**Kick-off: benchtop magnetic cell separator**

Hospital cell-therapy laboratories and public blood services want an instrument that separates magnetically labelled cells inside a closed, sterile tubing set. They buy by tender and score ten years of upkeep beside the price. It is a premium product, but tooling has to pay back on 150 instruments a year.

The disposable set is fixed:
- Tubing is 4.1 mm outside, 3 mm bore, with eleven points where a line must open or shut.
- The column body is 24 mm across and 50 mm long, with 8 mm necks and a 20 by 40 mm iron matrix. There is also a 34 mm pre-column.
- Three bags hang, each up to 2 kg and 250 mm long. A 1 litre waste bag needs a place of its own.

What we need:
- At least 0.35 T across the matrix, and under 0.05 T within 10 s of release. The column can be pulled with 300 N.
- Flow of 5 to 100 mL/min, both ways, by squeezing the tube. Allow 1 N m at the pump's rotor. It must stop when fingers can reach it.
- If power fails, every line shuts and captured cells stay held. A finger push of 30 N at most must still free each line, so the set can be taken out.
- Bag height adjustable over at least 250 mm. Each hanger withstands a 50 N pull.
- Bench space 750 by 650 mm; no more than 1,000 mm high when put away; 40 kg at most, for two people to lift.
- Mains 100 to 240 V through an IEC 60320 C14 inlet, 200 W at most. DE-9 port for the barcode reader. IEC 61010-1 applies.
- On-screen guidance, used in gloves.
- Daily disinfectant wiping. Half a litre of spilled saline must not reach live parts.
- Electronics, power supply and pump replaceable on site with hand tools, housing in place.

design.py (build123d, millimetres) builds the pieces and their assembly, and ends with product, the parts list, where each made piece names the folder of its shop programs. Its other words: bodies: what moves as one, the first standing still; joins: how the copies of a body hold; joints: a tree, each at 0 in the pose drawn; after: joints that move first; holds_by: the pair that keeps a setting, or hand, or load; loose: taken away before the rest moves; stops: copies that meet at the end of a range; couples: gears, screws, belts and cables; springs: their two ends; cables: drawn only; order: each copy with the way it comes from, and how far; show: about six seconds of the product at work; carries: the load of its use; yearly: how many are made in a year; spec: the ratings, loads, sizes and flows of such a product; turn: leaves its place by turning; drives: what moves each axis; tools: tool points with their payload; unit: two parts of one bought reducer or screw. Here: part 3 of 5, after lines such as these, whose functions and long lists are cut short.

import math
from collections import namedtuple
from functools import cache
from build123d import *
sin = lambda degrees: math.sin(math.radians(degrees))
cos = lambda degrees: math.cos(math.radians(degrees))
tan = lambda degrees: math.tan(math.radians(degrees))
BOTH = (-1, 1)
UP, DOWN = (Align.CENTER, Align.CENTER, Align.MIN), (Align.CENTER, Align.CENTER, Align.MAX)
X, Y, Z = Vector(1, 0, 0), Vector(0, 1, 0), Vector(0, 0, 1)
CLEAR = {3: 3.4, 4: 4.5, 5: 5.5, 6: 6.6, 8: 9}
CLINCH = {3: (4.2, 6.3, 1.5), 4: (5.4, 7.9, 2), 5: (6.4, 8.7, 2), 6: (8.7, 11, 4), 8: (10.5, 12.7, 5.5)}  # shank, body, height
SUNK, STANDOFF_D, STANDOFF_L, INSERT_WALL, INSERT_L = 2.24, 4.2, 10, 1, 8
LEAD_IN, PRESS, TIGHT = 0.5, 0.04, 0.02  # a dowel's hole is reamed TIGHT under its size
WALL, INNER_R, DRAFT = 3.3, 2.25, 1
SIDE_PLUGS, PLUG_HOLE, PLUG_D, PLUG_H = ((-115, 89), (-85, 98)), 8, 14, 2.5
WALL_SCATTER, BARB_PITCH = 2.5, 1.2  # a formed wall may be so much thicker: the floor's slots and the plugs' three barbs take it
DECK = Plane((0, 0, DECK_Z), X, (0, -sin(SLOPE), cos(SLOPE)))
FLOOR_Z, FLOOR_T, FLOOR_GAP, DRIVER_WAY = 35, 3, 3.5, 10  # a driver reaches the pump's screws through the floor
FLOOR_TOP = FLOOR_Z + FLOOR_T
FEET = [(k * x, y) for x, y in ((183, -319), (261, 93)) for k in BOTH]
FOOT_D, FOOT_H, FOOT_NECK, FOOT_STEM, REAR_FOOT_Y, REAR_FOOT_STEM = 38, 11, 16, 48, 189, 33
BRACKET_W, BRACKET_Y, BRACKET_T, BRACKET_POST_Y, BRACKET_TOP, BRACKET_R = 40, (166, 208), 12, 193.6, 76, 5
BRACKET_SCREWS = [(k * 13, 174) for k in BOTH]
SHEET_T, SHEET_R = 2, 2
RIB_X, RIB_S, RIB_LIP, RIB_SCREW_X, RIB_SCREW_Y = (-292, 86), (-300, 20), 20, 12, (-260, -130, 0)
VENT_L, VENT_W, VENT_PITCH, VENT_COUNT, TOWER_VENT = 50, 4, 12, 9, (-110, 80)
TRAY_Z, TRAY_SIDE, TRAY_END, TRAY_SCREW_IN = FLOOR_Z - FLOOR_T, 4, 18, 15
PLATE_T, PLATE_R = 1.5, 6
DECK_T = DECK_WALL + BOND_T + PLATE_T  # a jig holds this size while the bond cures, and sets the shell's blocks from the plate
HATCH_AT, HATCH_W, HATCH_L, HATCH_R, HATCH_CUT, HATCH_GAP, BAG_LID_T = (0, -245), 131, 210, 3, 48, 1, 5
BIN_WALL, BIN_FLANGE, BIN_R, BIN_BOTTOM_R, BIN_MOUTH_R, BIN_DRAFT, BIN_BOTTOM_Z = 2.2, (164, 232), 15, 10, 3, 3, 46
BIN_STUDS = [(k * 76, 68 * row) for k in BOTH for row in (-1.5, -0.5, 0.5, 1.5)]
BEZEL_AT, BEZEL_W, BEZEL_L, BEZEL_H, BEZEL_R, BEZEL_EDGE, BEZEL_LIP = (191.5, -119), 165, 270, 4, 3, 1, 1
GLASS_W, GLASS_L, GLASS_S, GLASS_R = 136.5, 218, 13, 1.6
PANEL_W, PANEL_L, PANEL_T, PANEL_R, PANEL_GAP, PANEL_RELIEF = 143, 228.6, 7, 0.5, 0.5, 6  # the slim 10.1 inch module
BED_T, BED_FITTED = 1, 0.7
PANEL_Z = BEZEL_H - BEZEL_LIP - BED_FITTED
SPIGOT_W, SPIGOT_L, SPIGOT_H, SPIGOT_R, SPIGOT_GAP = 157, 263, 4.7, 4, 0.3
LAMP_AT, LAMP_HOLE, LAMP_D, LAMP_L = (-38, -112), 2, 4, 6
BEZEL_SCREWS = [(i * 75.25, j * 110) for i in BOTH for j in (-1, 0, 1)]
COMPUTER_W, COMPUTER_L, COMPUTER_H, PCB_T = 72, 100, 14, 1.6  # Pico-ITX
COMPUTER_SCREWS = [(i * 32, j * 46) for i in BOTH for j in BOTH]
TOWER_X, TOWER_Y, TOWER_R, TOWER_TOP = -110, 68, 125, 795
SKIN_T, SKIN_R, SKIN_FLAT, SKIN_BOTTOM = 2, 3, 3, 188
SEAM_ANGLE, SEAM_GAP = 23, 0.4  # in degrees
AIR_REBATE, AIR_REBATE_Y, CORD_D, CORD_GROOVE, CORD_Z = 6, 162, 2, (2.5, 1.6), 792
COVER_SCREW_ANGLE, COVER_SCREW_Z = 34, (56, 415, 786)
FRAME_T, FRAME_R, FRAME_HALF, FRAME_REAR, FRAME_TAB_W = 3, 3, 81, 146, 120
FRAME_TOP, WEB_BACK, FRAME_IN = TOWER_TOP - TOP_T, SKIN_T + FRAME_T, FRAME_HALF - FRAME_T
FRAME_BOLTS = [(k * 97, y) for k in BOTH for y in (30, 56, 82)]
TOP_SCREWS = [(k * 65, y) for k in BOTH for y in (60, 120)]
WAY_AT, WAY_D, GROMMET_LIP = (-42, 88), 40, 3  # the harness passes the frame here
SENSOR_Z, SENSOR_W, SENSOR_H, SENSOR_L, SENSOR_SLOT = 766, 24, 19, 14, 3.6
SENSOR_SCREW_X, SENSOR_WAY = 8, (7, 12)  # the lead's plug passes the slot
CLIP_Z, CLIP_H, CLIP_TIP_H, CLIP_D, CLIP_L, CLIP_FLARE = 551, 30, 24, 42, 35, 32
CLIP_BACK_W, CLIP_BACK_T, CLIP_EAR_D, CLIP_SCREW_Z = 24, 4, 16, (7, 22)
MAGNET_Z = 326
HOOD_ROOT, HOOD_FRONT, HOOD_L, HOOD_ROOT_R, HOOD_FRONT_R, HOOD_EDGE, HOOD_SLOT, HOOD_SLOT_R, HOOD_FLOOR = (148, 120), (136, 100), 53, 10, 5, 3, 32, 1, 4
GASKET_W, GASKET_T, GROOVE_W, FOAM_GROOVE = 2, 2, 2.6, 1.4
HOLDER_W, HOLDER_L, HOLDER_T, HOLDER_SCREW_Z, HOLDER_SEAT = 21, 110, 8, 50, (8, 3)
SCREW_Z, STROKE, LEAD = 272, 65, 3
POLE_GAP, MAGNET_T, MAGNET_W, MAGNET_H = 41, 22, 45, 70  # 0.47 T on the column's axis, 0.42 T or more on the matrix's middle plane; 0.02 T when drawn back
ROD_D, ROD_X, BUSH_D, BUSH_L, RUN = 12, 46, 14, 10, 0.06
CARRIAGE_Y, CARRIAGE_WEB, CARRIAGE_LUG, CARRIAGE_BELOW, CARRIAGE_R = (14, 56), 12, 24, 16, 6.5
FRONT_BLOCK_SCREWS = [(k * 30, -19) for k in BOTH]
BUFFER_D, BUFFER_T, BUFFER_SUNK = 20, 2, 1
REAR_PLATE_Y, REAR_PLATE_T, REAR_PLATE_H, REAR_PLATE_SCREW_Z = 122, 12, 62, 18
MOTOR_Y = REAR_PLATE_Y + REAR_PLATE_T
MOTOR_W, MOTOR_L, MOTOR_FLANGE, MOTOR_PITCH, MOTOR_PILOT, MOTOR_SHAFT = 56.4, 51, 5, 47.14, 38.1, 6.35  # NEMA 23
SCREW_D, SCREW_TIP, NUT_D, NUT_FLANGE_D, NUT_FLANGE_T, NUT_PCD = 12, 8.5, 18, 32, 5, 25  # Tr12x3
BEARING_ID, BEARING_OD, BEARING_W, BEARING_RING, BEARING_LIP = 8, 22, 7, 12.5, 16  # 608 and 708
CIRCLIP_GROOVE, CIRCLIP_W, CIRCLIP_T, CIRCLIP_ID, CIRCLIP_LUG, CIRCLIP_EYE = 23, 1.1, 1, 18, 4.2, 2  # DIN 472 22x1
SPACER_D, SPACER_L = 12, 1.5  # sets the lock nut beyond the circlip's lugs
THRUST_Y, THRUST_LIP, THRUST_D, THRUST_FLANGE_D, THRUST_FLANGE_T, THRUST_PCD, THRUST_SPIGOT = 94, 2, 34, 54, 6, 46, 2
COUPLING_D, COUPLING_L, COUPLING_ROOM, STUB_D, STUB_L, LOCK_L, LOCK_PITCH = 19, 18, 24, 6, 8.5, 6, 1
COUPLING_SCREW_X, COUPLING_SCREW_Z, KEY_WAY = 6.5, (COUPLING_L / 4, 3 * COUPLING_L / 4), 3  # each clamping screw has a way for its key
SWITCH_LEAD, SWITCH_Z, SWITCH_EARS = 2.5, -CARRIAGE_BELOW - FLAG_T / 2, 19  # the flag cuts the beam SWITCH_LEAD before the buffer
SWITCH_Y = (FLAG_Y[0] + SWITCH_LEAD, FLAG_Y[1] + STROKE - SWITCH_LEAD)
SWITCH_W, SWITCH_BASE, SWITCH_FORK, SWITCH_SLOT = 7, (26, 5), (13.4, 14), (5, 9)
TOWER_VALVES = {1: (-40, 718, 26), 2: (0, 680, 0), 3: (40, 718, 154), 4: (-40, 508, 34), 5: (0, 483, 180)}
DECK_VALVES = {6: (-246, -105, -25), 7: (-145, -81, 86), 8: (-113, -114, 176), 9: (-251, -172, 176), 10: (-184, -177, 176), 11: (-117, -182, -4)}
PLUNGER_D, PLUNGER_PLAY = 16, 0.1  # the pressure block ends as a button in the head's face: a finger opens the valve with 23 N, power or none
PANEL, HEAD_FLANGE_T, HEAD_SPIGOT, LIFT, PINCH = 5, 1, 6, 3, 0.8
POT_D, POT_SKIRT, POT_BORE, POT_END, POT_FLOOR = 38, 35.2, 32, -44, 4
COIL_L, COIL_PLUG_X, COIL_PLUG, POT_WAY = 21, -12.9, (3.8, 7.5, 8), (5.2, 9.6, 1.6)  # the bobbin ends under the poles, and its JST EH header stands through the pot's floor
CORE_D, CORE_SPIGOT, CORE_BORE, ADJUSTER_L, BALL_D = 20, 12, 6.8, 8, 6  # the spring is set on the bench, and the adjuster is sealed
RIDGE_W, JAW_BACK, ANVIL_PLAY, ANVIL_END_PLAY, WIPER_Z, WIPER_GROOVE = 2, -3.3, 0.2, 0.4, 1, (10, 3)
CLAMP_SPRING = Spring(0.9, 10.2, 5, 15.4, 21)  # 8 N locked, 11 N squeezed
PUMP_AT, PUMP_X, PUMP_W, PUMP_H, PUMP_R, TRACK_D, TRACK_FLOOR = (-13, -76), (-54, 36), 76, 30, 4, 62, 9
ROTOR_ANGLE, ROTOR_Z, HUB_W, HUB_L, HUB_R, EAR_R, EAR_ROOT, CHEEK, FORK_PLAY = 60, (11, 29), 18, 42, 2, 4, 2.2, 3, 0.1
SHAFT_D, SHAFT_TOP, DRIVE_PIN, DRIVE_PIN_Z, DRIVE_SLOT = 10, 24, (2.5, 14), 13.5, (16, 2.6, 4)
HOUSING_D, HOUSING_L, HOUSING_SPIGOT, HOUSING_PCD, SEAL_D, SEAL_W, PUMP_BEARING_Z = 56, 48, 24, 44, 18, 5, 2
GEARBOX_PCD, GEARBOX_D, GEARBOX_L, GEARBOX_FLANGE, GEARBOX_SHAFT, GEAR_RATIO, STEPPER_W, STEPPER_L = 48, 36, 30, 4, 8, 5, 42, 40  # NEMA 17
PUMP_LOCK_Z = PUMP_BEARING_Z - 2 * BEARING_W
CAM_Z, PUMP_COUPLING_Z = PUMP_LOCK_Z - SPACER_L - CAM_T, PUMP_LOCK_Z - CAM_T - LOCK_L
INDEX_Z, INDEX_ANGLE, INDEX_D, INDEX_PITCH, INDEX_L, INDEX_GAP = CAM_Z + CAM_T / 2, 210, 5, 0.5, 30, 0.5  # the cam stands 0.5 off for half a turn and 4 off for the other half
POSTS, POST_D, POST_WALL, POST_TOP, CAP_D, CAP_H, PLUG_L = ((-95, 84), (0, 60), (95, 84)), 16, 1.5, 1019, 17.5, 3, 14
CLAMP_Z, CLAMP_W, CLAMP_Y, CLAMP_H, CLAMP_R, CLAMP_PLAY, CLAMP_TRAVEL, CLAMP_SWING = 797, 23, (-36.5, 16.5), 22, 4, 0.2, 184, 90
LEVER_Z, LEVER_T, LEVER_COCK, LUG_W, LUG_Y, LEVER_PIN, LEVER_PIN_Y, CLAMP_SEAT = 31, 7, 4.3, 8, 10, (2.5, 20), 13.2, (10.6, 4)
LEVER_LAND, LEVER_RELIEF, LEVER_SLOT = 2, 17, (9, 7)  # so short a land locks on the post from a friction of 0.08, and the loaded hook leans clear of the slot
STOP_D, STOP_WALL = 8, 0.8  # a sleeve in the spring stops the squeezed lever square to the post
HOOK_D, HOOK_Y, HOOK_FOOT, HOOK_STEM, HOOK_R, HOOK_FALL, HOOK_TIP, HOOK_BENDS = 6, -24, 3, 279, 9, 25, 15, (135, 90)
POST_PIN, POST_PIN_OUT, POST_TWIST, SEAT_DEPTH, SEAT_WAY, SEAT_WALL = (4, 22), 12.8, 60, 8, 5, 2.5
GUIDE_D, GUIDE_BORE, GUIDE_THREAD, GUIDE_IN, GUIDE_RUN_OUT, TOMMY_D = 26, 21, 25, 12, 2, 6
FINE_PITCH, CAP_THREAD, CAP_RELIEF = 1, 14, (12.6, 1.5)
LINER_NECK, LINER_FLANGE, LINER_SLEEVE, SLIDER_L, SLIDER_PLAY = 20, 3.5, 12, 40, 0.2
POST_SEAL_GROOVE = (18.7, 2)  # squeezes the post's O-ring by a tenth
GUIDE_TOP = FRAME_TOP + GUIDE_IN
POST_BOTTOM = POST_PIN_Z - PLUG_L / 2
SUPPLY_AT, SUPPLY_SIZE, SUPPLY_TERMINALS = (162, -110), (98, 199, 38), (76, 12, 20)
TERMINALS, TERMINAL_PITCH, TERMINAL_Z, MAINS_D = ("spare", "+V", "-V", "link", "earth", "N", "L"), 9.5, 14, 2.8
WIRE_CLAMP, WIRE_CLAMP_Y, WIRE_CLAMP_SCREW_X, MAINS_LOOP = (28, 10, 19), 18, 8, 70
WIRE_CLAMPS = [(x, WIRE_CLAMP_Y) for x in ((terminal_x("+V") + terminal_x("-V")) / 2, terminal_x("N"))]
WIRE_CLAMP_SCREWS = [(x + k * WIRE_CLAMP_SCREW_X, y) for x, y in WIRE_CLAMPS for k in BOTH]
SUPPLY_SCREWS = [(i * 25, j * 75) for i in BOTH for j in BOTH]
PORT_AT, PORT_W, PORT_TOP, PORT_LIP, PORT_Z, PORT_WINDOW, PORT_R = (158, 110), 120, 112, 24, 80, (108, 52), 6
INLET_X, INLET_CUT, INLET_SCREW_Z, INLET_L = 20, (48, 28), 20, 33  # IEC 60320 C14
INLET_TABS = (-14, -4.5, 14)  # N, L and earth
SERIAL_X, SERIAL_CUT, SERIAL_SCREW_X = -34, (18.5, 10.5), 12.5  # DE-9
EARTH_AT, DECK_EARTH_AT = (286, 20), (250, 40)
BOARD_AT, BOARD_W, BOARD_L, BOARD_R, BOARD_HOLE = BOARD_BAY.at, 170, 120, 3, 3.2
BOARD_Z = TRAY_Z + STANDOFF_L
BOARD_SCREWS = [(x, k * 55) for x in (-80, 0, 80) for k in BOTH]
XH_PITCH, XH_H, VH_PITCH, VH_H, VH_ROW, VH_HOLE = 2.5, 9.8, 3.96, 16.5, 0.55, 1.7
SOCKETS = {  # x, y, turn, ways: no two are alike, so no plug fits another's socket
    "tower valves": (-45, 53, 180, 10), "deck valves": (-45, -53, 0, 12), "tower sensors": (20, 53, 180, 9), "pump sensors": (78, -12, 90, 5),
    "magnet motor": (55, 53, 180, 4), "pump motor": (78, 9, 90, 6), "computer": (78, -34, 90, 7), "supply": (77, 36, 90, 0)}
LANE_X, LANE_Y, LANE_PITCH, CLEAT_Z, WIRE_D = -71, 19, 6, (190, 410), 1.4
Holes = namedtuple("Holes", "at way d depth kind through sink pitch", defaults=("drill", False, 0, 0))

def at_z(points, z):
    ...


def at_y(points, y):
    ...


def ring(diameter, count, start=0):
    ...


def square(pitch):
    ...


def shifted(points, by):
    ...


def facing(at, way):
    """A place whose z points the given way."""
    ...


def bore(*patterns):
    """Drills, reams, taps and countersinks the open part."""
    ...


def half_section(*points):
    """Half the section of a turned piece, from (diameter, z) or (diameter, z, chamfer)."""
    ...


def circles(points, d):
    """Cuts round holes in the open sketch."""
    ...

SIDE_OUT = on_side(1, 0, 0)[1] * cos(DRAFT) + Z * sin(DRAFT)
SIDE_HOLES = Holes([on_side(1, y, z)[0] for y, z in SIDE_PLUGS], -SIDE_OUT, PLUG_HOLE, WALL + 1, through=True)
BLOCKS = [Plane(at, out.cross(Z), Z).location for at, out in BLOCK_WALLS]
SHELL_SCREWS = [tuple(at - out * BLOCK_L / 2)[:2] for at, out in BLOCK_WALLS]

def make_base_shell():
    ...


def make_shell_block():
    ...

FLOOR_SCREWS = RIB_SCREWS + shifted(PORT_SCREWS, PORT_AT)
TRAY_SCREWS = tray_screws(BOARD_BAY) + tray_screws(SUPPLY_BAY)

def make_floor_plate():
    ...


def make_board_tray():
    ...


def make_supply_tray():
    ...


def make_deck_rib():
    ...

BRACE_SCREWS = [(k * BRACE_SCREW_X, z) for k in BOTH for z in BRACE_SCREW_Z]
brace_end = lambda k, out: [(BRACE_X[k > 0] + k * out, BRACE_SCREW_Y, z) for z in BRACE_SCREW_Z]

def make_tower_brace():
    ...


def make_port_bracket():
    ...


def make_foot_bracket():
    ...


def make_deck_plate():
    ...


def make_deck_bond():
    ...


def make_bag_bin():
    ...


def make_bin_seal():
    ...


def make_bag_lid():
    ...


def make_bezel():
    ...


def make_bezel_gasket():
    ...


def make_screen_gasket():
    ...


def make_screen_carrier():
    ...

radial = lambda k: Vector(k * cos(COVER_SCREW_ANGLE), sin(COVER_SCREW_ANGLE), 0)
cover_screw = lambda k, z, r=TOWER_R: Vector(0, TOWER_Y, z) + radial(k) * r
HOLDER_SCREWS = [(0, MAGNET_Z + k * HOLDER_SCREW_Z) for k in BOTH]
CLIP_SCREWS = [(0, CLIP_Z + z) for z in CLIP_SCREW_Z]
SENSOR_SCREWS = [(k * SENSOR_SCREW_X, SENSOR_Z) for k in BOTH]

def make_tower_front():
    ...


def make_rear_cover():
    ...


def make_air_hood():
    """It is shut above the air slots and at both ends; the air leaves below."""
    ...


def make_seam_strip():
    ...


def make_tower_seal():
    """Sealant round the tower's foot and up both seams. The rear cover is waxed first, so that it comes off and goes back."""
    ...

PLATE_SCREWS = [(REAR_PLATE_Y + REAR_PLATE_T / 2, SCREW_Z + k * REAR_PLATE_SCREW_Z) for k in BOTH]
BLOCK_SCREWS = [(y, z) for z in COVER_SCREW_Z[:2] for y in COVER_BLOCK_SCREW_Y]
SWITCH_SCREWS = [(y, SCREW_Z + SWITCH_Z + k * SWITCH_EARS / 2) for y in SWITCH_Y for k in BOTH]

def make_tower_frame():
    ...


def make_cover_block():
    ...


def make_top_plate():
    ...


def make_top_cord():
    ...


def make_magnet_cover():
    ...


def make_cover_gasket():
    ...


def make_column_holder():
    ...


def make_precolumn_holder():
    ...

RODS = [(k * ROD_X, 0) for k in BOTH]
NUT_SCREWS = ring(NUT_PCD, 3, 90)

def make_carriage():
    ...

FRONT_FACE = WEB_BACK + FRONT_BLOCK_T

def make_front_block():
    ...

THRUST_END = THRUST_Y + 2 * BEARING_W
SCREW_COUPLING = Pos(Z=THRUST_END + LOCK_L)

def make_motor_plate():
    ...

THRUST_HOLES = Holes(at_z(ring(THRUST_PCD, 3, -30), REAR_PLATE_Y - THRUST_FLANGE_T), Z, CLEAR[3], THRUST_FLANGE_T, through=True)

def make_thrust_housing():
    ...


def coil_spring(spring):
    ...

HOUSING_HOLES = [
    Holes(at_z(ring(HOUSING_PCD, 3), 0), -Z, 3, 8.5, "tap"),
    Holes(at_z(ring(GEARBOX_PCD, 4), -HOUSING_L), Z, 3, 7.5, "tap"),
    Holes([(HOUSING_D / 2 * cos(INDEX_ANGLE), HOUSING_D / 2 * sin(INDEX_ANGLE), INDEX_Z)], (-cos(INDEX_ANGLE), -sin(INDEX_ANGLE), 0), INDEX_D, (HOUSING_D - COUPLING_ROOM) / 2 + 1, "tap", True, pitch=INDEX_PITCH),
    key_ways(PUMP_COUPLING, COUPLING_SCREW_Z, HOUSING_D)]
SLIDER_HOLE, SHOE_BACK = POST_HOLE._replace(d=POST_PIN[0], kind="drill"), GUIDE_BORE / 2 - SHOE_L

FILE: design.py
@cache
def make_guide_bush():
    hole, top = POST_D + CLAMP_PLAY / 2, CLAMP_Z - GUIDE_TOP
    groove, width = POST_SEAL_GROOVE
    low, high = (LINER_FLANGE - width) / 2, (LINER_FLANGE + width) / 2
    sleeve, flange, neck = GUIDE_BORE - RUN, GUIDE_THREAD - FINE_PITCH - CLAMP_PLAY, LINER_NECK - RUN
    with BuildPart() as bush:
        revolve(half_section((hole, -LINER_SLEEVE, 0.3), (sleeve, -LINER_SLEEVE, LEAD_IN), (sleeve, 0), (flange, 0), (flange, LINER_FLANGE), (neck, LINER_FLANGE), (neck, top, LEAD_IN), (hole, top, 0.3),
            (hole, high), (groove, high), (groove, low), (hole, low)), Axis.Z)
    return bush.part


def clamp_plan():
    with BuildSketch() as plan:
        with Locations((0, CLAMP_Y[0] + CLAMP_W / 2)):
            Rectangle(CLAMP_W, CLAMP_Y[1] - CLAMP_Y[0] - CLAMP_W / 2, align=(Align.CENTER, Align.MIN))
            fillet(plan.vertices().group_by(Axis.Y)[-1], CLAMP_R)
            Circle(CLAMP_W / 2)
    return plan.sketch


LEVER_AXIS = (0, LEVER_PIN_Y, LEVER_Z + LEVER_T / 2)
CLAMP_HOLES = [
    Holes([(0, 0, CLAMP_H)], -Z, POST_D + CLAMP_PLAY, CLAMP_H, "mill", True),
    Holes([(0, HOOK_Y, CLAMP_H)], -Z, *CLAMP_SEAT, "mill"),
    Holes([(0, HOOK_Y, CLAMP_H)], -Z, HOOK_D + 0.1, CLAMP_H - HOOK_FOOT, "flat"),
    Holes([Vector(LEVER_AXIS) - X * LUG_W / 2], X, LEVER_PIN[0] + 0.1, LUG_W, through=True)]


@cache
def make_clamp_body():
    with BuildPart() as clamp:
        extrude(clamp_plan(), amount=CLAMP_H, dir=Z)
        with BuildSketch(), Locations((0, LUG_Y)):
            RectangleRounded(LUG_W, CLAMP_Y[1] - LUG_Y, 1.5, align=(Align.CENTER, Align.MIN))
        extrude(amount=LEVER_Z + LEVER_T)
        bore(*CLAMP_HOLES)
    return clamp.part


LEVER_BORE_Y = LEVER_PIN_Y - LEVER_PIN_Y / cos(LEVER_COCK)  # cocked, it is centred on the post and bites with both edges
LEVER_HOLES = [
    Holes([(0, LEVER_BORE_Y, LEVER_T)], -Z, POST_D + CLAMP_PLAY, LEVER_T, "mill", True),
    *[Holes([(0, LEVER_BORE_Y, z)], way, LEVER_RELIEF, (LEVER_T - LEVER_LAND) / 2, "mill") for z, way in ((LEVER_T, -Z), (0, Z))],
    Holes([(-CLAMP_W / 2, LEVER_PIN_Y, LEVER_T / 2)], X, LEVER_PIN[0] - TIGHT, CLAMP_W, "ream", True)]


@cache
def make_clamp_lever():
    with BuildPart() as lever:
        with BuildSketch():
            add(clamp_plan())
            with Locations((0, LUG_Y - 0.5)):
                RectangleRounded(LUG_W + 2 * CLAMP_PLAY, CLAMP_W, 1.6, align=(Align.CENTER, Align.MIN), mode=Mode.SUBTRACT)
            with Locations((0, HOOK_Y)):
                SlotOverall(*LEVER_SLOT, rotation=90, mode=Mode.SUBTRACT)
        extrude(amount=LEVER_T, dir=Z)
        bore(*LEVER_HOLES)
    return lever.part


STOP_L = LEVER_Z - CLAMP_H + CLAMP_SEAT[1]


@cache
def make_lever_stop():
    with BuildPart() as stop:
        Cylinder(STOP_D / 2, STOP_L, align=UP)
        Cylinder(STOP_D / 2 - STOP_WALL, STOP_L, align=UP, mode=Mode.SUBTRACT)
    return stop.part


@cache
def make_clamp_spring():
    return coil_spring(CLAMP_SPRING)


@cache
def make_hook():
    over, under = (HOOK_R * tan(bend / 2) for bend in HOOK_BENDS)
    fall, rise = (Vector(0, -sin(a), cos(a)) for a in (HOOK_BENDS[0], HOOK_BENDS[0] - HOOK_BENDS[1]))
    peak = Z * (HOOK_STEM + over)
    dip = peak + fall * (over + HOOK_FALL + under)
    with BuildPart() as hook:
        with BuildLine():
            FilletPolyline((0, 0, 0), peak, dip, dip + rise * (under + HOOK_TIP), radius=HOOK_R)
        with BuildSketch():
            Circle(HOOK_D / 2)
        sweep()
        chamfer(hook.faces().filter_by(GeomType.PLANE).edges(), LEAD_IN)
    return hook.part


# ---------------------------------------------------------------- driver board


@cache
def make_driver_board():
    with BuildPart() as board:
        with BuildSketch():
            RectangleRounded(BOARD_W, BOARD_L, BOARD_R)
            circles(BOARD_SCREWS, BOARD_HOLE)
            circles(shifted([(-VH_ROW, k * VH_PITCH / 2) for k in BOTH], SOCKETS["supply"]), VH_HOLE)
        extrude(amount=PCB_T)
    return board.part


# ---------------------------------------------------------------- standard parts

# Every thread on the rotor, the slide and the valves, every screw that bears on plastic and the guide tubes are set with a removable
# thread sealant. It locks them, and closes the threads of the valves' collars and of the lid switch's screw, and beds the guide bushes' flanges
STANDARD = {
    "Frame nut": "CLINCH M6", "Frame bolt": "ISO4762 M6x10", "Bracket nut": "CLINCH M5", "Bracket screw": "ISO4762 M5x18", "Floor nut": "CLINCH M4", "Floor screw": "ISO7380 M4x8",
    "Supply screw": "ISO7380 M4x8", "Shell insert": "INSERT M4x8", "Shell screw": "ISO7380 M4x10", "Board standoff": "STANDOFF M3x10", "Board screw": "ISO7380 M3x6",
    "Tray nut": "CLINCH M4", "Tray screw": "ISO7380 M4x8", "Foot boss": "CLINCH M8", "Foot nut": "ISO4032 M8", "Rear foot nut": "ISO4035 M8",
    "Earth stud": "STUD M4x16", "Deck earth stud": "STUD M4x8", "Earth nut": "ISO4032 M4", "Port screw": "ISO7380 M3x6",
    "Bin stud": "STUD M3x8", "Bin washer": "ISO7089 M3", "Bin nut": "ISO4032 M3", "Bezel screw": "ISO7380 M3x6", "Computer standoff": "STANDOFF M3x10", "Computer screw": "ISO7380 M3x6",
    "Block screw": "ISO4762 M4x10", "Cover screw": "ISO7380 M5x10", "Top screw": "ISO4762 M5x12", "Sensor screw": "ISO7380 M3x10",
    "Holder nut": "CLINCH M4", "Holder screw": "ISO7380 M4x16", "Clip nut": "CLINCH M3", "Clip screw": "ISO10642 M3x12",
    "Front block screw": "ISO10642 M4x10", "Motor plate screw": "ISO7380 M5x12", "Switch nut": "CLINCH M3", "Switch screw": "ISO4762 M3x10",
    "Cage screw": "ISO7380 M3x8", "Yoke screw": "ISO4762 M5x45", "Yoke dowel": "ISO2338 5x16",
    "Lead nut screw": "ISO4762 M3x12", "Flag screw": "ISO7380 M3x8", "Thrust screw": "ISO4762 M3x14", "Motor screw": "ISO4762 M4x14", "Lock nut": "ISO4035 M8x1",
    "Cross pin": "ISO2338 2.5x14", "Valve ball": "BALL 6", "Adjuster": "ISO4026 M8x8", "Collar seal": "ORING 24x1.5", "Anvil pin": "ISO2338 2.5x20", "Pot screw": "ISO7380 M3x6",
    "Pump screw": "ISO4762 M4x14", "Housing seal": "ORING 50x1.5", "Housing screw": "ISO10642 M3x16", "Gearbox screw": "ISO4762 M3x10", "Rotor screw": "ISO10642 M3x10", "Hinge screw": "ISO10642 M3x10",
    "Lid switch screw": "ISO4026 M4x8", "Drive pin": "ISO2338 2.5x14", "Guide pin": "ISO2338 2.5x14", "Pivot pin": "ISO2338 3x18", "Roller pin": "ISO2338 4x18", "Hinge pin": "ISO2338 2.5x20",
    "Keeper": "ISO10642 M4x12", "Lid magnet": "MAGNET 8x2", "Switch magnet": "MAGNET 5x4", "Index nut": "ISO4035 M5x0.5",
    "Lever pin": "ISO2338 2.5x20", "Collar pin": "ISO2338 4x22", "Track screw": "ISO4026 M3x12", "Brace nut": "CLINCH M5", "Brace screw": "ISO7380 M5x10", "Wire clamp screw": "ISO7380 M3x10",
    "Post seal": "ORING 16x1.5"}
CAP_HEAD, KEY, NUT_SIZE = {3: 5.5, 4: 7, 5: 8.5, 6: 10}, {3: 2, 4: 2.5, 5: 3, 6: 4, 8: 4}, {3: (5.5, 2.4), 4: (7, 3.2), 5: (8, 4.7), 8: (13, 6.8)}
THIN_NUT, WASHER, CLINCH_SHANK = {5: 2.5, 8: 4}, (3.2, 7, 0.5), 0.9


@cache
def standard(name):
    """A standard part, to its sizes."""
    kind, size = STANDARD[name].split()
    d, length = (*map(float, size.lstrip("M").split("x")), 0)[:2]
    tip = ((0, -length), (d, -length, 0.1 * d))
    with BuildPart() as part:
        if kind == "BALL":
            Sphere(d / 2)
        elif kind == "ORING":
            Torus((d + length) / 2, length / 2)
        else:
            revolve(half_section(*{
                "ISO4762": lambda: (*tip, (d, 0), (CAP_HEAD[d], 0), (CAP_HEAD[d], d, 0.1 * d), (0, d)),
                "ISO7380": lambda: (*tip, (d, 0), (1.9 * d, 0), (1.9 * d, 0.08 * d), (1.7 * d, 0.22 * d), (1.3 * d, 0.42 * d), (0.8 * d, 0.55 * d), (0, 0.55 * d)),
                "ISO10642": lambda: (*tip, (d, (1 - SUNK) * d / 2), (SUNK * d, 0), (0, 0)),
                "ISO4026": lambda: (*tip, (d, 0), (0, 0)),
                "ISO2338": lambda: ((0, 0), (d, 0, 0.1 * d), (d, length, 0.1 * d), (0, length)),
                "MAGNET": lambda: ((0, 0), (d, 0, 0.2), (d, length, 0.2), (0, length)),
                "STUD": lambda: ((0, 0), (d, 0), (d, length, 0.1 * d), (0, length)),
                "STANDOFF": lambda: ((d, 0), (STANDOFF_D, 0), (STANDOFF_D, length), (d, length)),
                "INSERT": lambda: ((d, -length), (d + INSERT_WALL, -length), (d + INSERT_WALL, 0), (d, 0)),
                "CLINCH": lambda: ((d, -CLINCH_SHANK), (CLINCH[d][0], -CLINCH_SHANK), (CLINCH[d][0], 0), (CLINCH[d][1], 0), CLINCH[d][1:], (d, CLINCH[d][2])),
                "ISO4032": lambda: ((d, 0), (1.2 * NUT_SIZE[d][0], 0, 0.1 * NUT_SIZE[d][0]), (1.2 * NUT_SIZE[d][0], NUT_SIZE[d][1], 0.1 * NUT_SIZE[d][0]), (d, NUT_SIZE[d][1])),
                "ISO4035": lambda: ((d, 0), (1.2 * NUT_SIZE[d][0], 0, 0.1 * NUT_SIZE[d][0]), (1.2 * NUT_SIZE[d][0], THIN_NUT[d], 0.1 * NUT_SIZE[d][0]), (d, THIN_NUT[d])),
                "ISO7089": lambda: ((WASHER[0], 0), (WASHER[1], 0), WASHER[1:], WASHER[::2]),
            }[kind]()), Axis.Z)
        if kind in ("ISO4032", "ISO4035"):
            with BuildSketch():
                RegularPolygon(NUT_SIZE[d][0] / 2, 6, major_radius=False)
            extrude(amount=d, mode=Mode.INTERSECT)
        if kind in ("ISO4762", "ISO7380", "ISO10642", "ISO4026"):
            with BuildSketch(Plane.XY.offset(part.part.bounding_box().max.Z)):
                RegularPolygon(KEY[d] / 2, 6, major_radius=False)
            extrude(amount=-0.38 * d, mode=Mode.SUBTRACT)
    return part.part

@cache
def sleeve(inside, outside, length):
    with BuildPart() as part:
        Cylinder(outside / 2, length, align=UP)
        Cylinder(inside / 2, length, align=UP, mode=Mode.SUBTRACT)
    return part.part


@cache
def turned(*points):
    with BuildPart() as part:
        revolve(half_section(*points), Axis.Z)
    return part.part


# ---------------------------------------------------------------- bought units


@cache
def make_foot(stem):
    with BuildPart() as foot:
        revolve(half_section((0, 0), (FOOT_D, 0, 1), (FOOT_D, 4), (FOOT_D - 8, FOOT_H - 2), (FOOT_D / 2, FOOT_H), (8, FOOT_H), (8, stem, 0.8), (0, stem)), Axis.Z)
        with BuildSketch(Plane.XY.offset(FOOT_NECK)):
            RegularPolygon(NUT_SIZE[8][0] / 2, 6, major_radius=False)
        extrude(amount=-THIN_NUT[8])
    return foot.part


@cache
def make_side_plug():
    neck, steps = PLUG_HOLE - 0.1, [-WALL - 0.2 - k * BARB_PITCH for k in (2, 1, 0)]
    barbs, end = [point for z in steps for point in ((PLUG_HOLE + 0.8, z), (neck, z))], steps[0] - 2
    return turned((0, 0), (PLUG_HOLE - 2, 0), (PLUG_HOLE - 2, end), (PLUG_HOLE - 0.8, end), *barbs, (neck, 0), (PLUG_D, 0), (PLUG_D - 1, PLUG_H / 2), (PLUG_D / 2, PLUG_H), (0, PLUG_H))


SUPPLY_THREADS = Holes(at_z(SUPPLY_SCREWS, 0), Z, 4, 6.5)


@cache
def make_supply():
    with BuildPart() as supply:
        Box(*SUPPLY_SIZE, align=UP)
        with Locations((0, SUPPLY_SIZE[1] / 2, 4)):
            Box(*SUPPLY_TERMINALS, align=(Align.CENTER, Align.MIN, Align.MIN))
            with Locations((0, 0, SUPPLY_TERMINALS[2])):
                Box(SUPPLY_TERMINALS[0], SUPPLY_TERMINALS[1] + 4, 1.5, align=(Align.CENTER, Align.MIN, Align.MIN))  # terminal cover
        with BuildSketch(Plane.XY.offset(SUPPLY_SIZE[2])), GridLocations(0, VENT_PITCH, 1, 14):
            SlotOverall(SUPPLY_TERMINALS[0], VENT_W)
        extrude(amount=-1, mode=Mode.SUBTRACT)
        bore(SUPPLY_THREADS)
    return supply.part


WIRE_CLAMP_THREADS = Holes([(k * WIRE_CLAMP_SCREW_X, 0, 0) for k in BOTH], Z, 3, 9)


@cache
def make_wire_clamp():
    with BuildPart() as clamp:
        Box(*WIRE_CLAMP, align=UP)
        with BuildSketch(Plane.XZ), Locations((0, TERMINAL_Z)):
            SlotOverall(2 * TERMINAL_PITCH + MAINS_D + 1, MAINS_D + 0.1)
        extrude(amount=WIRE_CLAMP[1], both=True, mode=Mode.SUBTRACT)
        bore(WIRE_CLAMP_THREADS)
    return clamp.part


@cache
def make_wire_tie():
    with BuildPart() as tie:
        with BuildSketch(Plane.XZ):
            SlotCenterToCenter(TERMINAL_PITCH, MAINS_D + 2)
            with Locations((0, MAINS_D / 2)):
                Rectangle(5, 4, align=(Align.CENTER, Align.MIN))
            SlotCenterToCenter(TERMINAL_PITCH, MAINS_D, mode=Mode.SUBTRACT)
        extrude(amount=1.25, both=True)
    return tie.part


INLET_THREADS, SERIAL_THREADS = Holes([(0, k * INLET_SCREW_Z, 0) for k in BOTH], -Z, 3, 5), Holes([(k * SERIAL_SCREW_X, 0, 0) for k in BOTH], -Z, 3, 5)
SERIAL_L = 12


@cache
def make_inlet():
    with BuildPart() as inlet:
        Box(INLET_CUT[0] + 6, 2 * INLET_SCREW_Z + 8, INLET_THREADS.depth, align=DOWN)
        with BuildSketch(Plane.XY.offset(-INLET_L)):
            RectangleRounded(INLET_CUT[0] - LEAD_IN, INLET_CUT[1] - LEAD_IN, SHEET_R)
        extrude(amount=INLET_L + 4)
        with Locations((-12, 0, 4)):
            Box(16.5, 24, 16, align=DOWN, mode=Mode.SUBTRACT)
            with Locations((-2, -7, -16), (-2, 7, -16), (2, 0, -16)):
                Box(4, 2, 12, align=UP)
        with Locations((3, 0, 4)):
            Box(9, 22, 1, align=UP)  # fuse drawer
        with Locations((16, 0, 4)):
            Box(10, 18, 2.5, align=UP)  # rocker
        bore(INLET_THREADS)
    return inlet.part


@cache
def make_serial_socket():
    with BuildPart() as socket:
        Box(31, 12.5, SERIAL_THREADS.depth, align=DOWN)
        with BuildSketch(Plane.XY.offset(-SERIAL_L)):
            RectangleRounded(17, 8.4, SHEET_R)
        extrude(amount=SERIAL_L + 6)
        with Locations((0, 0, 6)):
            Box(15, 6.4, 5, align=DOWN, mode=Mode.SUBTRACT)
        bore(SERIAL_THREADS)
    return socket.part


JACK_HEX, JACK_H, JACK_L = 4.75, 4, 6


@cache
def make_jack_post():
    with BuildPart() as post:
        with BuildSketch():
            RegularPolygon(JACK_HEX / 2, 6, major_radius=False)
        extrude(amount=JACK_H)
        Cylinder(3 / 2, JACK_L, align=DOWN)
        bore(Holes([(0, 0, JACK_H)], -Z, 2.8, JACK_H - 1))
    return post.part


LUG_T, LUG_L = 0.8, 15


@cache
def make_earth_lug():
    with BuildPart() as lug:
        with BuildSketch():
            Circle(4.5)
            Rectangle(LUG_L, 6, align=(Align.MAX, Align.CENTER))
            circles([(0, 0)], 4.3)
        extrude(amount=LUG_T)
        with Locations((-LUG_L, 0, 0)):
            Box(7, 7, 4, align=(Align.MIN, Align.CENTER, Align.MIN))
    return lug.part


@cache
def make_socket(ways):
    """A JST XH header with its plug; with no ways given, a two-way JST VH."""
    width, depth, height = (XH_PITCH * ways + 2.4, 5.75, XH_H) if ways else (2 * VH_PITCH, 8.5, VH_H)
    with BuildPart() as socket:
        Box(width, depth, height - 2.8, align=UP)
        Box(width - 1.6, depth - 1.6, height, align=UP)
        with Locations((0, -depth / 2, 2)), GridLocations(width - 4, 0, 2, 1):
            Box(1, 1.6, height - 2, align=UP, mode=Mode.SUBTRACT)
    return socket.part


@cache
def make_touch_panel():
    with BuildPart() as panel:
        with BuildSketch():
            RectangleRounded(PANEL_W, PANEL_L, PANEL_R)
        extrude(amount=-PANEL_T)
    return panel.part


@cache
def make_computer():
    with BuildPart() as computer:
        Box(COMPUTER_W, COMPUTER_L, PCB_T, align=DOWN)
        Box(COMPUTER_W - 22, COMPUTER_L / 2, COMPUTER_H, align=DOWN)
        with Locations(*[(0, k * (COMPUTER_L / 2 - 5), 0) for k in BOTH]):
            Box(COMPUTER_W - 18, 10, 9, align=DOWN)
        with Locations((0, 0, -COMPUTER_H)), GridLocations(6, 0, 8, 1):
            Box(3.5, COMPUTER_L / 2, 8, align=UP, mode=Mode.SUBTRACT)
        bore(Holes(at_z(COMPUTER_SCREWS, 0), -Z, BOARD_HOLE, PCB_T))
    return computer.part


@cache
def make_lamp():
    return turned((0, 0), (LAMP_D - 0.1, 0), (LAMP_D - 0.1, LAMP_L - 0.1), (LAMP_HOLE - 0.1, LAMP_L - 0.1), (LAMP_HOLE - 0.1, SPIGOT_H + BEZEL_H), (0, SPIGOT_H + BEZEL_H))


SENSOR_THREADS = Holes([(k * SENSOR_SCREW_X, 0, 0) for k in BOTH], Z, 3, 6.5)


@cache
def make_liquid_sensor():
    with BuildPart() as sensor:
        Box(SENSOR_W, SENSOR_H, SENSOR_L, align=UP)
        fillet(sensor.edges().filter_by(Axis.Z), 1.5)
        with BuildSketch(Plane.XZ), Locations((0, SENSOR_L)):
            SlotOverall(SENSOR_L + SENSOR_SLOT, SENSOR_SLOT, rotation=90)
        extrude(amount=SENSOR_H, both=True, mode=Mode.SUBTRACT)
        chamfer(sensor.edges().group_by(Axis.Z)[-1], LEAD_IN)
        bore(SENSOR_THREADS)
    return sensor.part


@cache
def make_end_switch():
    on_wall = (Align.MAX, Align.CENTER, Align.CENTER)
    with BuildPart() as switch:
        Box(SWITCH_BASE[1], SWITCH_W, SWITCH_BASE[0], align=on_wall)
        Box(SWITCH_FORK[1], SWITCH_W, SWITCH_FORK[0], align=on_wall)
        with Locations((SWITCH_SLOT[1] - SWITCH_FORK[1], 0, 0)):
            Box(SWITCH_SLOT[1], SWITCH_W, SWITCH_SLOT[0], align=on_wall, mode=Mode.SUBTRACT)
        bore(Holes([(0, 0, k * SWITCH_EARS / 2) for k in BOTH], -X, BOARD_HOLE, SWITCH_BASE[1]))
    return switch.part


@cache
def make_cleat():
    with BuildPart() as cleat:
        Box(2 * (FRAME_IN + LANE_X) - 2, 7 * LANE_PITCH, 12, align=(Align.MIN, Align.CENTER, Align.CENTER))
        with Locations((FRAME_IN + LANE_X, 0, 0)):
            Box(LANE_PITCH, 6 * LANE_PITCH + 2, 12, mode=Mode.SUBTRACT)
    return cleat.part


@cache
def make_grommet():
    barb, end, neck = -FRAME_T - 0.2, -FRAME_T - 4, WAY_D - 0.2
    return turned((WAY_D - 3, end), (WAY_D - 1, end), (WAY_D + 1, barb), (neck, barb), (neck, 0), (WAY_D + 2 * GROMMET_LIP, 0), (WAY_D + 2 * GROMMET_LIP, 1.5), (WAY_D - 3, 1.5, LEAD_IN))


@cache
def make_magnet():
    with BuildPart() as magnet:
        Box(MAGNET_T, MAGNET_W, MAGNET_H)
        chamfer(magnet.edges(), LEAD_IN)
    return magnet.part


ROTOR_D, MOTOR_CAP, AIR_GAP = 26, 7, 0.2


@cache
def make_stator(width, length, shaft, flanged):
    """A stepper motor's case; its face lies on z = 0, and its shaft points to -z."""
    with BuildPart() as case:
        Box(width, width, length, align=UP)
        chamfer(case.edges().filter_by(Axis.Z), 2 if flanged else 4)
        if flanged:
            Cylinder((MOTOR_PILOT - RUN) / 2, 1.6, align=DOWN)
            bore(Holes(at_z(square(MOTOR_PITCH), 0), Z, 5, MOTOR_FLANGE))
            with Locations(*at_z(square(width), MOTOR_FLANGE)):
                Box(20, 20, length, align=UP, mode=Mode.SUBTRACT)
        bore(Holes([(0, 0, MOTOR_CAP)], Z, ROTOR_D + 2 * AIR_GAP, length - 2 * MOTOR_CAP), Holes([(0, 0, -2)], Z, shaft + RUN, length))
    return case.part


def make_rotor(length, shaft, reach):
    low, high = MOTOR_CAP + AIR_GAP, length - MOTOR_CAP - AIR_GAP
    return turned((0, -reach), (shaft, -reach, LEAD_IN), (shaft, low), (ROTOR_D, low), (ROTOR_D, high), (shaft, high), (shaft, length - 2.5), (0, length - 2.5))


SUN_D, SUN_L, CARRIER_D = 5, 16, 28


@cache
def make_gearbox():
    with BuildPart() as gearbox:
        revolve(half_section(
            (GEARBOX_SHAFT + RUN, 2), (COUPLING_ROOM - RUN, 2, LEAD_IN), (COUPLING_ROOM - RUN, 0), (HOUSING_D, 0), (HOUSING_D, -GEARBOX_FLANGE), (GEARBOX_D, -GEARBOX_FLANGE), (GEARBOX_D, -GEARBOX_L),
            (SUN_D + 2, -GEARBOX_L), (SUN_D + 2, 3 - GEARBOX_L), (CARRIER_D + 2 * AIR_GAP, 3 - GEARBOX_L), (CARRIER_D + 2 * AIR_GAP, -10), (GEARBOX_SHAFT + RUN, -10)), Axis.Z)
        bore(Holes(at_z(ring(GEARBOX_PCD, 4), 0), -Z, CLEAR[3], GEARBOX_FLANGE))
    return gearbox.part


def make_gearbox_output():
    top, back, sun = HOUSING_L + PUMP_COUPLING_Z - COUPLING_L + STUB_L, 3 + AIR_GAP - GEARBOX_L, SUN_L + AIR_GAP - GEARBOX_L
    return turned((0, top), (GEARBOX_SHAFT, top, LEAD_IN), (GEARBOX_SHAFT, -10 - AIR_GAP), (CARRIER_D, -10 - AIR_GAP), (CARRIER_D, back), (SUN_D + 2 * AIR_GAP, back), (SUN_D + 2 * AIR_GAP, sun), (0, sun))


@cache
def make_coupling(other):
    """A clamp coupling from a 6 mm stub, at z = 0, to the other shaft."""
    with BuildPart() as coupling:
        revolve(half_section((STUB_D, 0), (COUPLING_D, 0, LEAD_IN), (COUPLING_D, COUPLING_L, LEAD_IN), (other, COUPLING_L), (other, COUPLING_L / 2), (STUB_D, COUPLING_L / 2)), Axis.Z)
        with Locations((0, 0, COUPLING_L / 4 - 0.5), (0, 0, 3 * COUPLING_L / 4 + 0.5)):
            Box(COUPLING_D, 1, COUPLING_L / 2 - 2, align=(Align.MIN, Align.CENTER, Align.CENTER), mode=Mode.SUBTRACT)
        bore(Holes([(COUPLING_SCREW_X, -COUPLING_D / 2, z) for z in COUPLING_SCREW_Z], Y, 4, 5))
    return coupling.part


def make_lead_screw():
    stub = THRUST_END + LOCK_L
    return turned((0, SCREW_TIP), (SCREW_D, SCREW_TIP, 1.5), (SCREW_D, THRUST_Y, LEAD_IN), (BEARING_ID, THRUST_Y), (BEARING_ID, stub, LEAD_IN), (STUB_D, stub), (STUB_D, stub + STUB_L, LEAD_IN), (0, stub + STUB_L))


@cache
def make_lead_nut():
    with BuildPart() as nut:
        revolve(half_section((SCREW_D + RUN, -NUT_FLANGE_T), (NUT_FLANGE_D, -NUT_FLANGE_T), (NUT_FLANGE_D, 0), (NUT_D - RUN, 0), (NUT_D - RUN, CARRIAGE_WEB, LEAD_IN), (SCREW_D + RUN, CARRIAGE_WEB)), Axis.Z)
        bore(Holes([(x, -z, 0) for x, z in NUT_SCREWS], -Z, CLEAR[3], NUT_FLANGE_T))
    return nut.part


def make_outer_ring():
    return turned((BEARING_RING + 0.5, 0), (BEARING_OD, 0, 0.3), (BEARING_OD, BEARING_W, 0.3), (BEARING_RING + 0.5, BEARING_W))


def make_inner_ring():
    return turned((BEARING_ID, 0, 0.3), (BEARING_RING, 0), (BEARING_RING, BEARING_W), (BEARING_ID, BEARING_W, 0.3))


@cache
def make_circlip():
    eyes = [(CIRCLIP_GROOVE / 2 - CIRCLIP_LUG / 2) * Vector(cos(25), k * sin(25)) for k in BOTH]
    with BuildPart() as clip:
        with BuildSketch():
            Circle(CIRCLIP_GROOVE / 2)
            circles([(0, 0)], CIRCLIP_ID)
            Rectangle(CIRCLIP_GROOVE, 5, align=(Align.MIN, Align.CENTER), mode=Mode.SUBTRACT)
            with Locations(*eyes):
                Circle(CIRCLIP_LUG / 2 - 0.01)
            circles(eyes, CIRCLIP_EYE)
        extrude(amount=CIRCLIP_T)
    return clip.part


@cache
def make_coil():
    low, high, inside, outside = POT_END + POT_FLOOR, POT_END + POT_FLOOR + COIL_L, CORE_D + 0.2, POT_BORE - 0.3
    with BuildPart() as coil:
        add(turned((inside, low, LEAD_IN), (outside, low, LEAD_IN), (outside, low + 1), (outside - 1, low + 1), (outside - 1, high - 1), (outside, high - 1), (outside, high), (inside, high)))
        with Locations((COIL_PLUG_X, 0, low)):
            Box(*COIL_PLUG, align=DOWN)
    return coil.part


def make_wiper():
    """It is fitted with silicone grease, and drags 2 to 3 N."""
    inside, half = WIPER_GROOVE[0], 1.25
    return turned((inside, -half), (PLUNGER_D - 0.4, -half), (PLUNGER_D + 0.3, half), (PLUNGER_D - 0.7, half), (PLUNGER_D - 1.6, 0), (inside + 1.6, 0), (inside + 1, half), (inside, half))


def make_lip_seal():
    outside, lip_d = SEAL_D + AIR_GAP, SHAFT_D - AIR_GAP
    return turned((lip_d, 0), (outside, 0, LEAD_IN), (outside, SEAL_W), (SHAFT_D + 2, SEAL_W), (lip_d, 1))


def pin_of(d, length):
    return turned((0, 0), (d, 0, LEAD_IN), (d, length, LEAD_IN), (0, length))


# ---------------------------------------------------------------- places

TOWER = Pos(X=TOWER_X)
FACE, SLIDE = TOWER * Rot(X=90), TOWER * Pos(Z=SCREW_Z)
SPINDLE, YOKE = SLIDE * Rot(X=-90), TOWER * Pos(Z=MAGNET_Z)
PUMP, SCREEN, HATCH = (DECK.location * Pos(*at) for at in (PUMP_AT, BEZEL_AT, HATCH_AT))
ROTOR = PUMP * Rot(Z=ROTOR_ANGLE)
ARMS = [ROTOR * Rot(Z=turn) for turn in (0, 180)]
PORT, BOARD = Pos(*PORT_AT, FLOOR_TOP), Pos(*BOARD_AT, BOARD_Z)
INLET, SERIAL = (PORT * Pos(x, -SHEET_T, PORT_Z - FLOOR_TOP) * Rot(X=-90) for x in (INLET_X, SERIAL_X))
VALVES = [FACE * Pos(x, z) * Rot(Z=turn) for x, z, turn in TOWER_VALVES.values()] + [DECK.location * Pos(x, s, PANEL - DECK_T) * Rot(Z=turn) for x, s, turn in DECK_VALVES.values()]
COLLARS = [place * Pos(Z=(DECK_T - PANEL) * (k > len(TOWER_VALVES))) for k, place in enumerate(VALVES, 1)]
HANGERS = [TOWER * Pos(*at) for at in POSTS]
STEMS = [place * Rot(Z=-POST_TWIST / 2) for place in HANGERS]
SHOES = [place * facing((-SHOE_BACK, 0, POST_BOTTOM - SLIDER_L / 2), -X) for place in STEMS]
CLAMPS = [place * Pos(Z=CLAMP_Z) for place in HANGERS]
LEVERS = [place * Pos(LEVER_AXIS) * Rot(X=-LEVER_COCK) for place in CLAMPS]
INDEX_WAY = -Vector(HOUSING_HOLES[2].way)
index_place = lambda r: PUMP * facing(INDEX_WAY * r + Z * INDEX_Z, INDEX_WAY)
EARTH, DECK_EARTH = Pos(*EARTH_AT, FLOOR_TOP), DECK.location * Pos(*DECK_EARTH_AT, -DECK_T) * Rot(X=180)
BONDS = EARTH * Pos(Z=2 * LUG_T + NUT_SIZE[4][1])  # the inlet's earth lies under a nut of its own, and the bonds lie on that
LUGS = [EARTH, BONDS * Rot(Z=-35), BONDS * Pos(Z=LUG_T) * Rot(Z=90), DECK_EARTH]
TOP_LUGS = [LUGS[0], *LUGS[2:]]
socket_place = lambda name: BOARD * Pos(*SOCKETS[name][:2], PCB_T) * Rot(Z=SOCKETS[name][2])
socket = lambda name: socket_place(name) * make_socket(SOCKETS[name][3])
inlet_tab = lambda x, out=0: (INLET * Pos(x, 0, -INLET_L - out)).position
fitted = lambda name, frame, points, way: [frame * facing(p, way) * standard(name) for p in points]
across = lambda length: facing((-length / 2, 0, 0), X)

if __name__ == "__main__":
    here = Location()
    assembly = Compound(children=[
        Pos(Z=FLOOR_Z) * make_floor_plate(),  # Floor plate-1
        *[Pos(*at) * make_foot(FOOT_STEM) for at in FEET],  # Foot
        *fitted("Foot boss", here, at_z(FEET, FLOOR_TOP), Z),  # Foot boss
        *fitted("Foot nut", here, at_z(FEET, FLOOR_Z), -Z),  # Foot nut
        TOWER * Pos(Z=FLOOR_Z) * make_foot_bracket(),  # Foot bracket-1
        *fitted("Bracket nut", TOWER, at_z(BRACKET_SCREWS, FLOOR_TOP), Z),  # Bracket nut
        *fitted("Bracket screw", TOWER, at_z(BRACKET_SCREWS, FLOOR_Z - BRACKET_T), -Z),  # Bracket screw
        TOWER * Pos(Y=REAR_FOOT_Y) * make_foot(REAR_FOOT_STEM),  # Rear foot-1
        *fitted("Rear foot nut", TOWER, [(0, REAR_FOOT_Y, FLOOR_Z - BRACKET_T)], -Z),  # Rear foot nut
        *[Pos(x, 0, FLOOR_TOP) * make_deck_rib() for x in RIB_X],  # Deck rib
        PORT * make_port_bracket(),  # Port bracket-1
        *fitted("Floor nut", here, at_z(FLOOR_SCREWS, FLOOR_TOP + SHEET_T), Z),  # Floor nut
        *fitted("Floor screw", here, at_z(FLOOR_SCREWS, FLOOR_Z), -Z),  # Floor screw
        INLET * make_inlet(),  # Mains inlet-1
        SERIAL * make_serial_socket(),  # Serial socket-1
        *fitted("Port screw", INLET * Pos(Z=SHEET_T), INLET_THREADS.at, Z),  # Port screw
        *[SERIAL * Pos(x, y, SHEET_T) * make_jack_post() for x, y, _ in SERIAL_THREADS.at],  # Jack post
        Pos(Z=TRAY_Z) * make_board_tray(),  # Board tray-1
        Pos(Z=TRAY_Z) * make_supply_tray(),  # Supply tray-1
        *fitted("Tray nut", here, at_z(TRAY_SCREWS, FLOOR_TOP), Z),  # Tray nut
        *fitted("Tray screw", here, at_z(TRAY_SCREWS, TRAY_Z), -Z),  # Tray screw
        Pos(*SUPPLY_AT, FLOOR_Z) * make_supply(),  # Power supply-1
        *fitted("Supply screw", Pos(*SUPPLY_AT), at_z(SUPPLY_SCREWS, TRAY_Z), -Z),  # Supply screw
        *[Pos(*at, FLOOR_Z) * make_wire_clamp() for at in WIRE_CLAMPS],  # Wire clamp
        *fitted("Wire clamp screw", here, at_z(WIRE_CLAMP_SCREWS, TRAY_Z), -Z),  # Wire clamp screw
        Pos(inlet_tab(sum(INLET_TABS[:2]) / 2, 6)) * make_wire_tie(),  # Wire tie-1
        Pos(*EARTH_AT, FLOOR_Z) * standard("Earth stud"),  # Earth stud-1
        DECK_EARTH * Pos(Z=-PLATE_T) * standard("Deck earth stud"),  # Deck earth stud-1
        *[place * make_earth_lug() for place in LUGS],  # Earth lug
        *[place * Pos(Z=LUG_T) * sleeve(4.3, 8, LUG_T) for place in TOP_LUGS],  # Toothed washer
        *[place * Pos(Z=2 * LUG_T) * standard("Earth nut") for place in TOP_LUGS],  # Earth nut
        *fitted("Board standoff", BOARD, at_z(BOARD_SCREWS, -STANDOFF_L), Z),  # Board standoff
        BOARD * make_driver_board(),  # Driver board-1
        *fitted("Board screw", BOARD, at_z(BOARD_SCREWS, PCB_T), Z),  # Board screw
        socket("magnet motor"),  # Four-way socket-1
        socket("pump sensors"),  # Five-way socket-1
        socket("pump motor"),  # Six-way socket-1
        socket("computer"),  # Seven-way socket-1
        socket("tower sensors"),  # Nine-way socket-1
        socket("tower valves"),  # Ten-way socket-1
        socket("deck valves"),  # Twelve-way socket-1
        socket("supply"),  # Supply socket-1
        here * make_base_shell(),  # Base shell-1
        *[place * make_shell_block() for place in BLOCKS],  # Shell block
        *fitted("Shell insert", here, at_z(SHELL_SCREWS, FLOOR_TOP), -Z),  # Shell insert
        *fitted("Shell screw", here, at_z(SHELL_SCREWS, FLOOR_Z), -Z),  # Shell screw
        *[facing(at, SIDE_OUT) * make_side_plug() for at in SIDE_HOLES.at],  # Side plug
        DECK.location * Pos(Z=-DECK_T) * make_deck_plate(),  # Deck plate-1
        DECK.location * Pos(Z=PLATE_T - DECK_T) * make_deck_bond(),  # Deck bond-1
        *fitted("Bin stud", HATCH, at_z(BIN_STUDS, PLATE_T - DECK_T), -Z),  # Bin stud
        HATCH * Pos(Z=-DECK_T) * make_bag_bin(),  # Bag bin-1
        *fitted("Bin washer", HATCH, at_z(BIN_STUDS, -DECK_T - BIN_WALL), -Z),  # Bin washer
        *fitted("Bin nut", HATCH, at_z(BIN_STUDS, -DECK_T - BIN_WALL - WASHER[2]), -Z),  # Bin nut
        HATCH * Pos(Z=-DECK_T) * make_bin_seal(),  # Bin seal-1
        HATCH * Pos(Z=-DECK_T) * make_bag_lid(),  # Bag lid-1
        SCREEN * make_bezel(),  # Bezel-1
        SCREEN * Pos(Z=FOAM_GROOVE - GASKET_T) * make_bezel_gasket(),  # Bezel gasket-1
        SCREEN * Pos(0, GLASS_S, PANEL_Z + (BED_FITTED - BED_T) / 2) * make_screen_gasket(),  # Screen gasket-1
        SCREEN * Pos(0, GLASS_S, PANEL_Z) * make_touch_panel(),  # Touchscreen-1
        SCREEN * Pos(*LAMP_AT, -SPIGOT_H) * make_lamp(),  # Power lamp-1
        SCREEN * Pos(Z=-DECK_T) * make_screen_carrier(),  # Screen carrier-1
        *fitted("Bezel screw", SCREEN, at_z(BEZEL_SCREWS, -DECK_T - SHEET_T), -Z),  # Bezel screw
        *fitted("Computer standoff", SCREEN, at_z(COMPUTER_SCREWS, -DECK_T), -Z),  # Computer standoff
        SCREEN * Pos(Z=-DECK_T - STANDOFF_L) * make_computer(),  # Computer-1
        *fitted("Computer screw", SCREEN, at_z(COMPUTER_SCREWS, -DECK_T - STANDOFF_L - PCB_T), -Z),  # Computer screw
        TOWER * make_tower_frame(),  # Tower frame-1
        *fitted("Frame nut", TOWER, at_z(FRAME_BOLTS, FLOOR_Z), -Z),  # Frame nut
        *fitted("Frame bolt", TOWER, at_z(FRAME_BOLTS, FLOOR_TOP + FRAME_T), Z),  # Frame bolt
        here * make_tower_brace(),  # Tower brace-1
        *(fitted("Brace nut", TOWER, at_y(BRACE_SCREWS, WEB_BACK), Y) + [nut for k in BOTH for nut in fitted("Brace nut", here, brace_end(k, -SHEET_T), X * -k)]),  # Brace nut
        *(fitted("Brace screw", TOWER, at_y(BRACE_SCREWS, SKIN_T - SHEET_T), -Y) + [screw for k in BOTH for screw in fitted("Brace screw", here, brace_end(k, SHEET_T), X * k)]),  # Brace screw
        TOWER * facing(at_y([WAY_AT], WEB_BACK)[0], Y) * make_grommet(),  # Grommet-1
        *[TOWER * Pos(-FRAME_IN, LANE_Y + 2.5 * LANE_PITCH, z) * make_cleat() for z in CLEAT_Z],  # Cable cleat
        *[TOWER * Pos(Z=z) * Rot(Y=turn) * make_cover_block() for turn in (180, 0) for z in COVER_SCREW_Z[:2]],  # Cover block
        *[screw for k in BOTH for screw in fitted("Block screw", TOWER, [(k * FRAME_IN, y, z) for y, z in BLOCK_SCREWS], X * -k)],  # Block screw
        TOWER * make_tower_front(),  # Tower front-1
        TOWER * make_rear_cover(),  # Rear cover-1
        TOWER * make_air_hood(),  # Air hood-1
        *[Pos(TOWER_X, TOWER_Y, SKIN_BOTTOM) * Rot(Z=turn) * Pos(Y=-TOWER_Y) * make_seam_strip() for turn in (180 - SEAM_ANGLE, SEAM_ANGLE)],  # Seam strip
        here * make_tower_seal(),  # Tower seal-1
        *[screw for k in BOTH for screw in fitted("Cover screw", TOWER, [cover_screw(k, z) for z in COVER_SCREW_Z], radial(k))],  # Cover screw
        TOWER * Pos(Z=FRAME_TOP) * make_top_plate(),  # Top plate-1
        TOWER * Pos(Z=CORD_Z) * make_top_cord(),  # Top cord-1
        *fitted("Top screw", TOWER, at_z(TOP_SCREWS, FRAME_TOP - FRAME_T), -Z),  # Top screw
        FACE * Pos(Y=SENSOR_Z) * make_liquid_sensor(),  # Liquid sensor-1
        *fitted("Sensor screw", TOWER, at_y(SENSOR_SCREWS, WEB_BACK), Y),  # Sensor screw
        FACE * Pos(Y=CLIP_Z) * make_precolumn_holder(),  # Pre-column holder-1
        *fitted("Clip nut", TOWER, at_y(CLIP_SCREWS, WEB_BACK), Y),  # Clip nut
        *fitted("Clip screw", TOWER, at_y(CLIP_SCREWS, -CLIP_BACK_T), -Y),  # Clip screw
        FACE * Pos(Y=MAGNET_Z) * make_magnet_cover(),  # Magnet cover-1
        FACE * Pos(0, MAGNET_Z, (FOAM_GROOVE - GASKET_T) / 2) * make_cover_gasket(),  # Cover gasket-1

        FACE * Pos(0, MAGNET_Z, HOOD_FLOOR) * make_column_holder(),  # Column holder-1
        *fitted("Holder nut", TOWER, at_y(HOLDER_SCREWS, WEB_BACK), Y),  # Holder nut
        *fitted("Holder screw", TOWER, at_y(HOLDER_SCREWS, HOLDER_SEAT[1] - HOLDER_T - HOOD_FLOOR), -Y),  # Holder screw
        SLIDE * make_front_block(),  # Front block-1
        *fitted("Front block screw", SLIDE, at_y(FRONT_BLOCK_SCREWS, SKIN_T), -Y),  # Front block screw
        SLIDE * make_motor_plate(),  # Motor plate-1
        *[screw for k in BOTH for screw in fitted("Motor plate screw", TOWER, [(k * FRAME_HALF, y, z) for y, z in PLATE_SCREWS], X * k)],  # Motor plate screw
        *[SPINDLE * Pos(x, 0, WEB_BACK + 1) * pin_of(ROD_D, MOTOR_Y - WEB_BACK - 1) for x, _ in RODS],  # Guide rod
        *[SPINDLE * Pos(x, 0, y) * sleeve(ROD_D + 2 * RUN, BUFFER_D - RUN, BUFFER_T) for y in (FRONT_FACE - BUFFER_SUNK, REAR_PLATE_Y + BUFFER_SUNK - BUFFER_T) for x, _ in RODS],  # Buffer
        *[SLIDE * Pos(FRAME_IN, y, SWITCH_Z) * make_end_switch() for y in SWITCH_Y],  # End switch
        *fitted("Switch nut", TOWER, [(FRAME_HALF, y, z) for y, z in SWITCH_SCREWS], X),  # Switch nut
        *fitted("Switch screw", TOWER, [(FRAME_IN - SWITCH_BASE[1], y, z) for y, z in SWITCH_SCREWS], -X),  # Switch screw
        SPINDLE * make_thrust_housing(),  # Thrust housing-1
        *fitted("Thrust screw", SPINDLE, THRUST_HOLES.at, -Z),  # Thrust screw
        *[SPINDLE * Pos(Z=THRUST_Y + k * BEARING_W) * make_outer_ring() for k in range(2)],  # Thrust bearing outer ring
        *[SPINDLE * Pos(Z=THRUST_Y + k * BEARING_W) * make_inner_ring() for k in range(2)],  # Thrust bearing inner ring
        *[place * make_circlip() for place in (SPINDLE * Pos(Z=THRUST_END), PUMP * Pos(Z=PUMP_LOCK_Z - CIRCLIP_T))],  # Circlip
        *[place * sleeve(BEARING_ID + 0.1, SPACER_D, SPACER_L) for place in (SPINDLE * Pos(Z=THRUST_END), PUMP * Pos(Z=PUMP_LOCK_Z - SPACER_L))],  # Nut spacer
        *[place * standard("Lock nut") for place in (SPINDLE * Pos(Z=THRUST_END + SPACER_L), PUMP * Pos(Z=CAM_Z - THIN_NUT[8]))],  # Lock nut
        SPINDLE * make_lead_screw(),  # Lead screw-1
        SPINDLE * SCREW_COUPLING * make_coupling(MOTOR_SHAFT),  # Screw coupling-1
        SPINDLE * Pos(Z=MOTOR_Y) * make_stator(MOTOR_W, MOTOR_L, MOTOR_SHAFT, True),  # Magnet motor stator-1
        SPINDLE * Pos(Z=MOTOR_Y) * make_rotor(MOTOR_L, MOTOR_SHAFT, MOTOR_Y - THRUST_END - LOCK_L - COUPLING_L + STUB_L),  # Magnet motor rotor-1
        *fitted("Motor screw", SPINDLE, at_z(square(MOTOR_PITCH), MOTOR_Y + MOTOR_FLANGE), Z),  # Motor screw
        SLIDE * make_carriage(),  # Carriage-1
        *[SPINDLE * Pos(x, 0, y) * sleeve(ROD_D + RUN, BUSH_D + PRESS, BUSH_L) for y in (CARRIAGE_Y[0], CARRIAGE_Y[1] - BUSH_L) for x, _ in RODS],  # Slide bush
        SPINDLE * Pos(Z=CARRIAGE_Y[0]) * make_lead_nut(),  # Lead nut-1
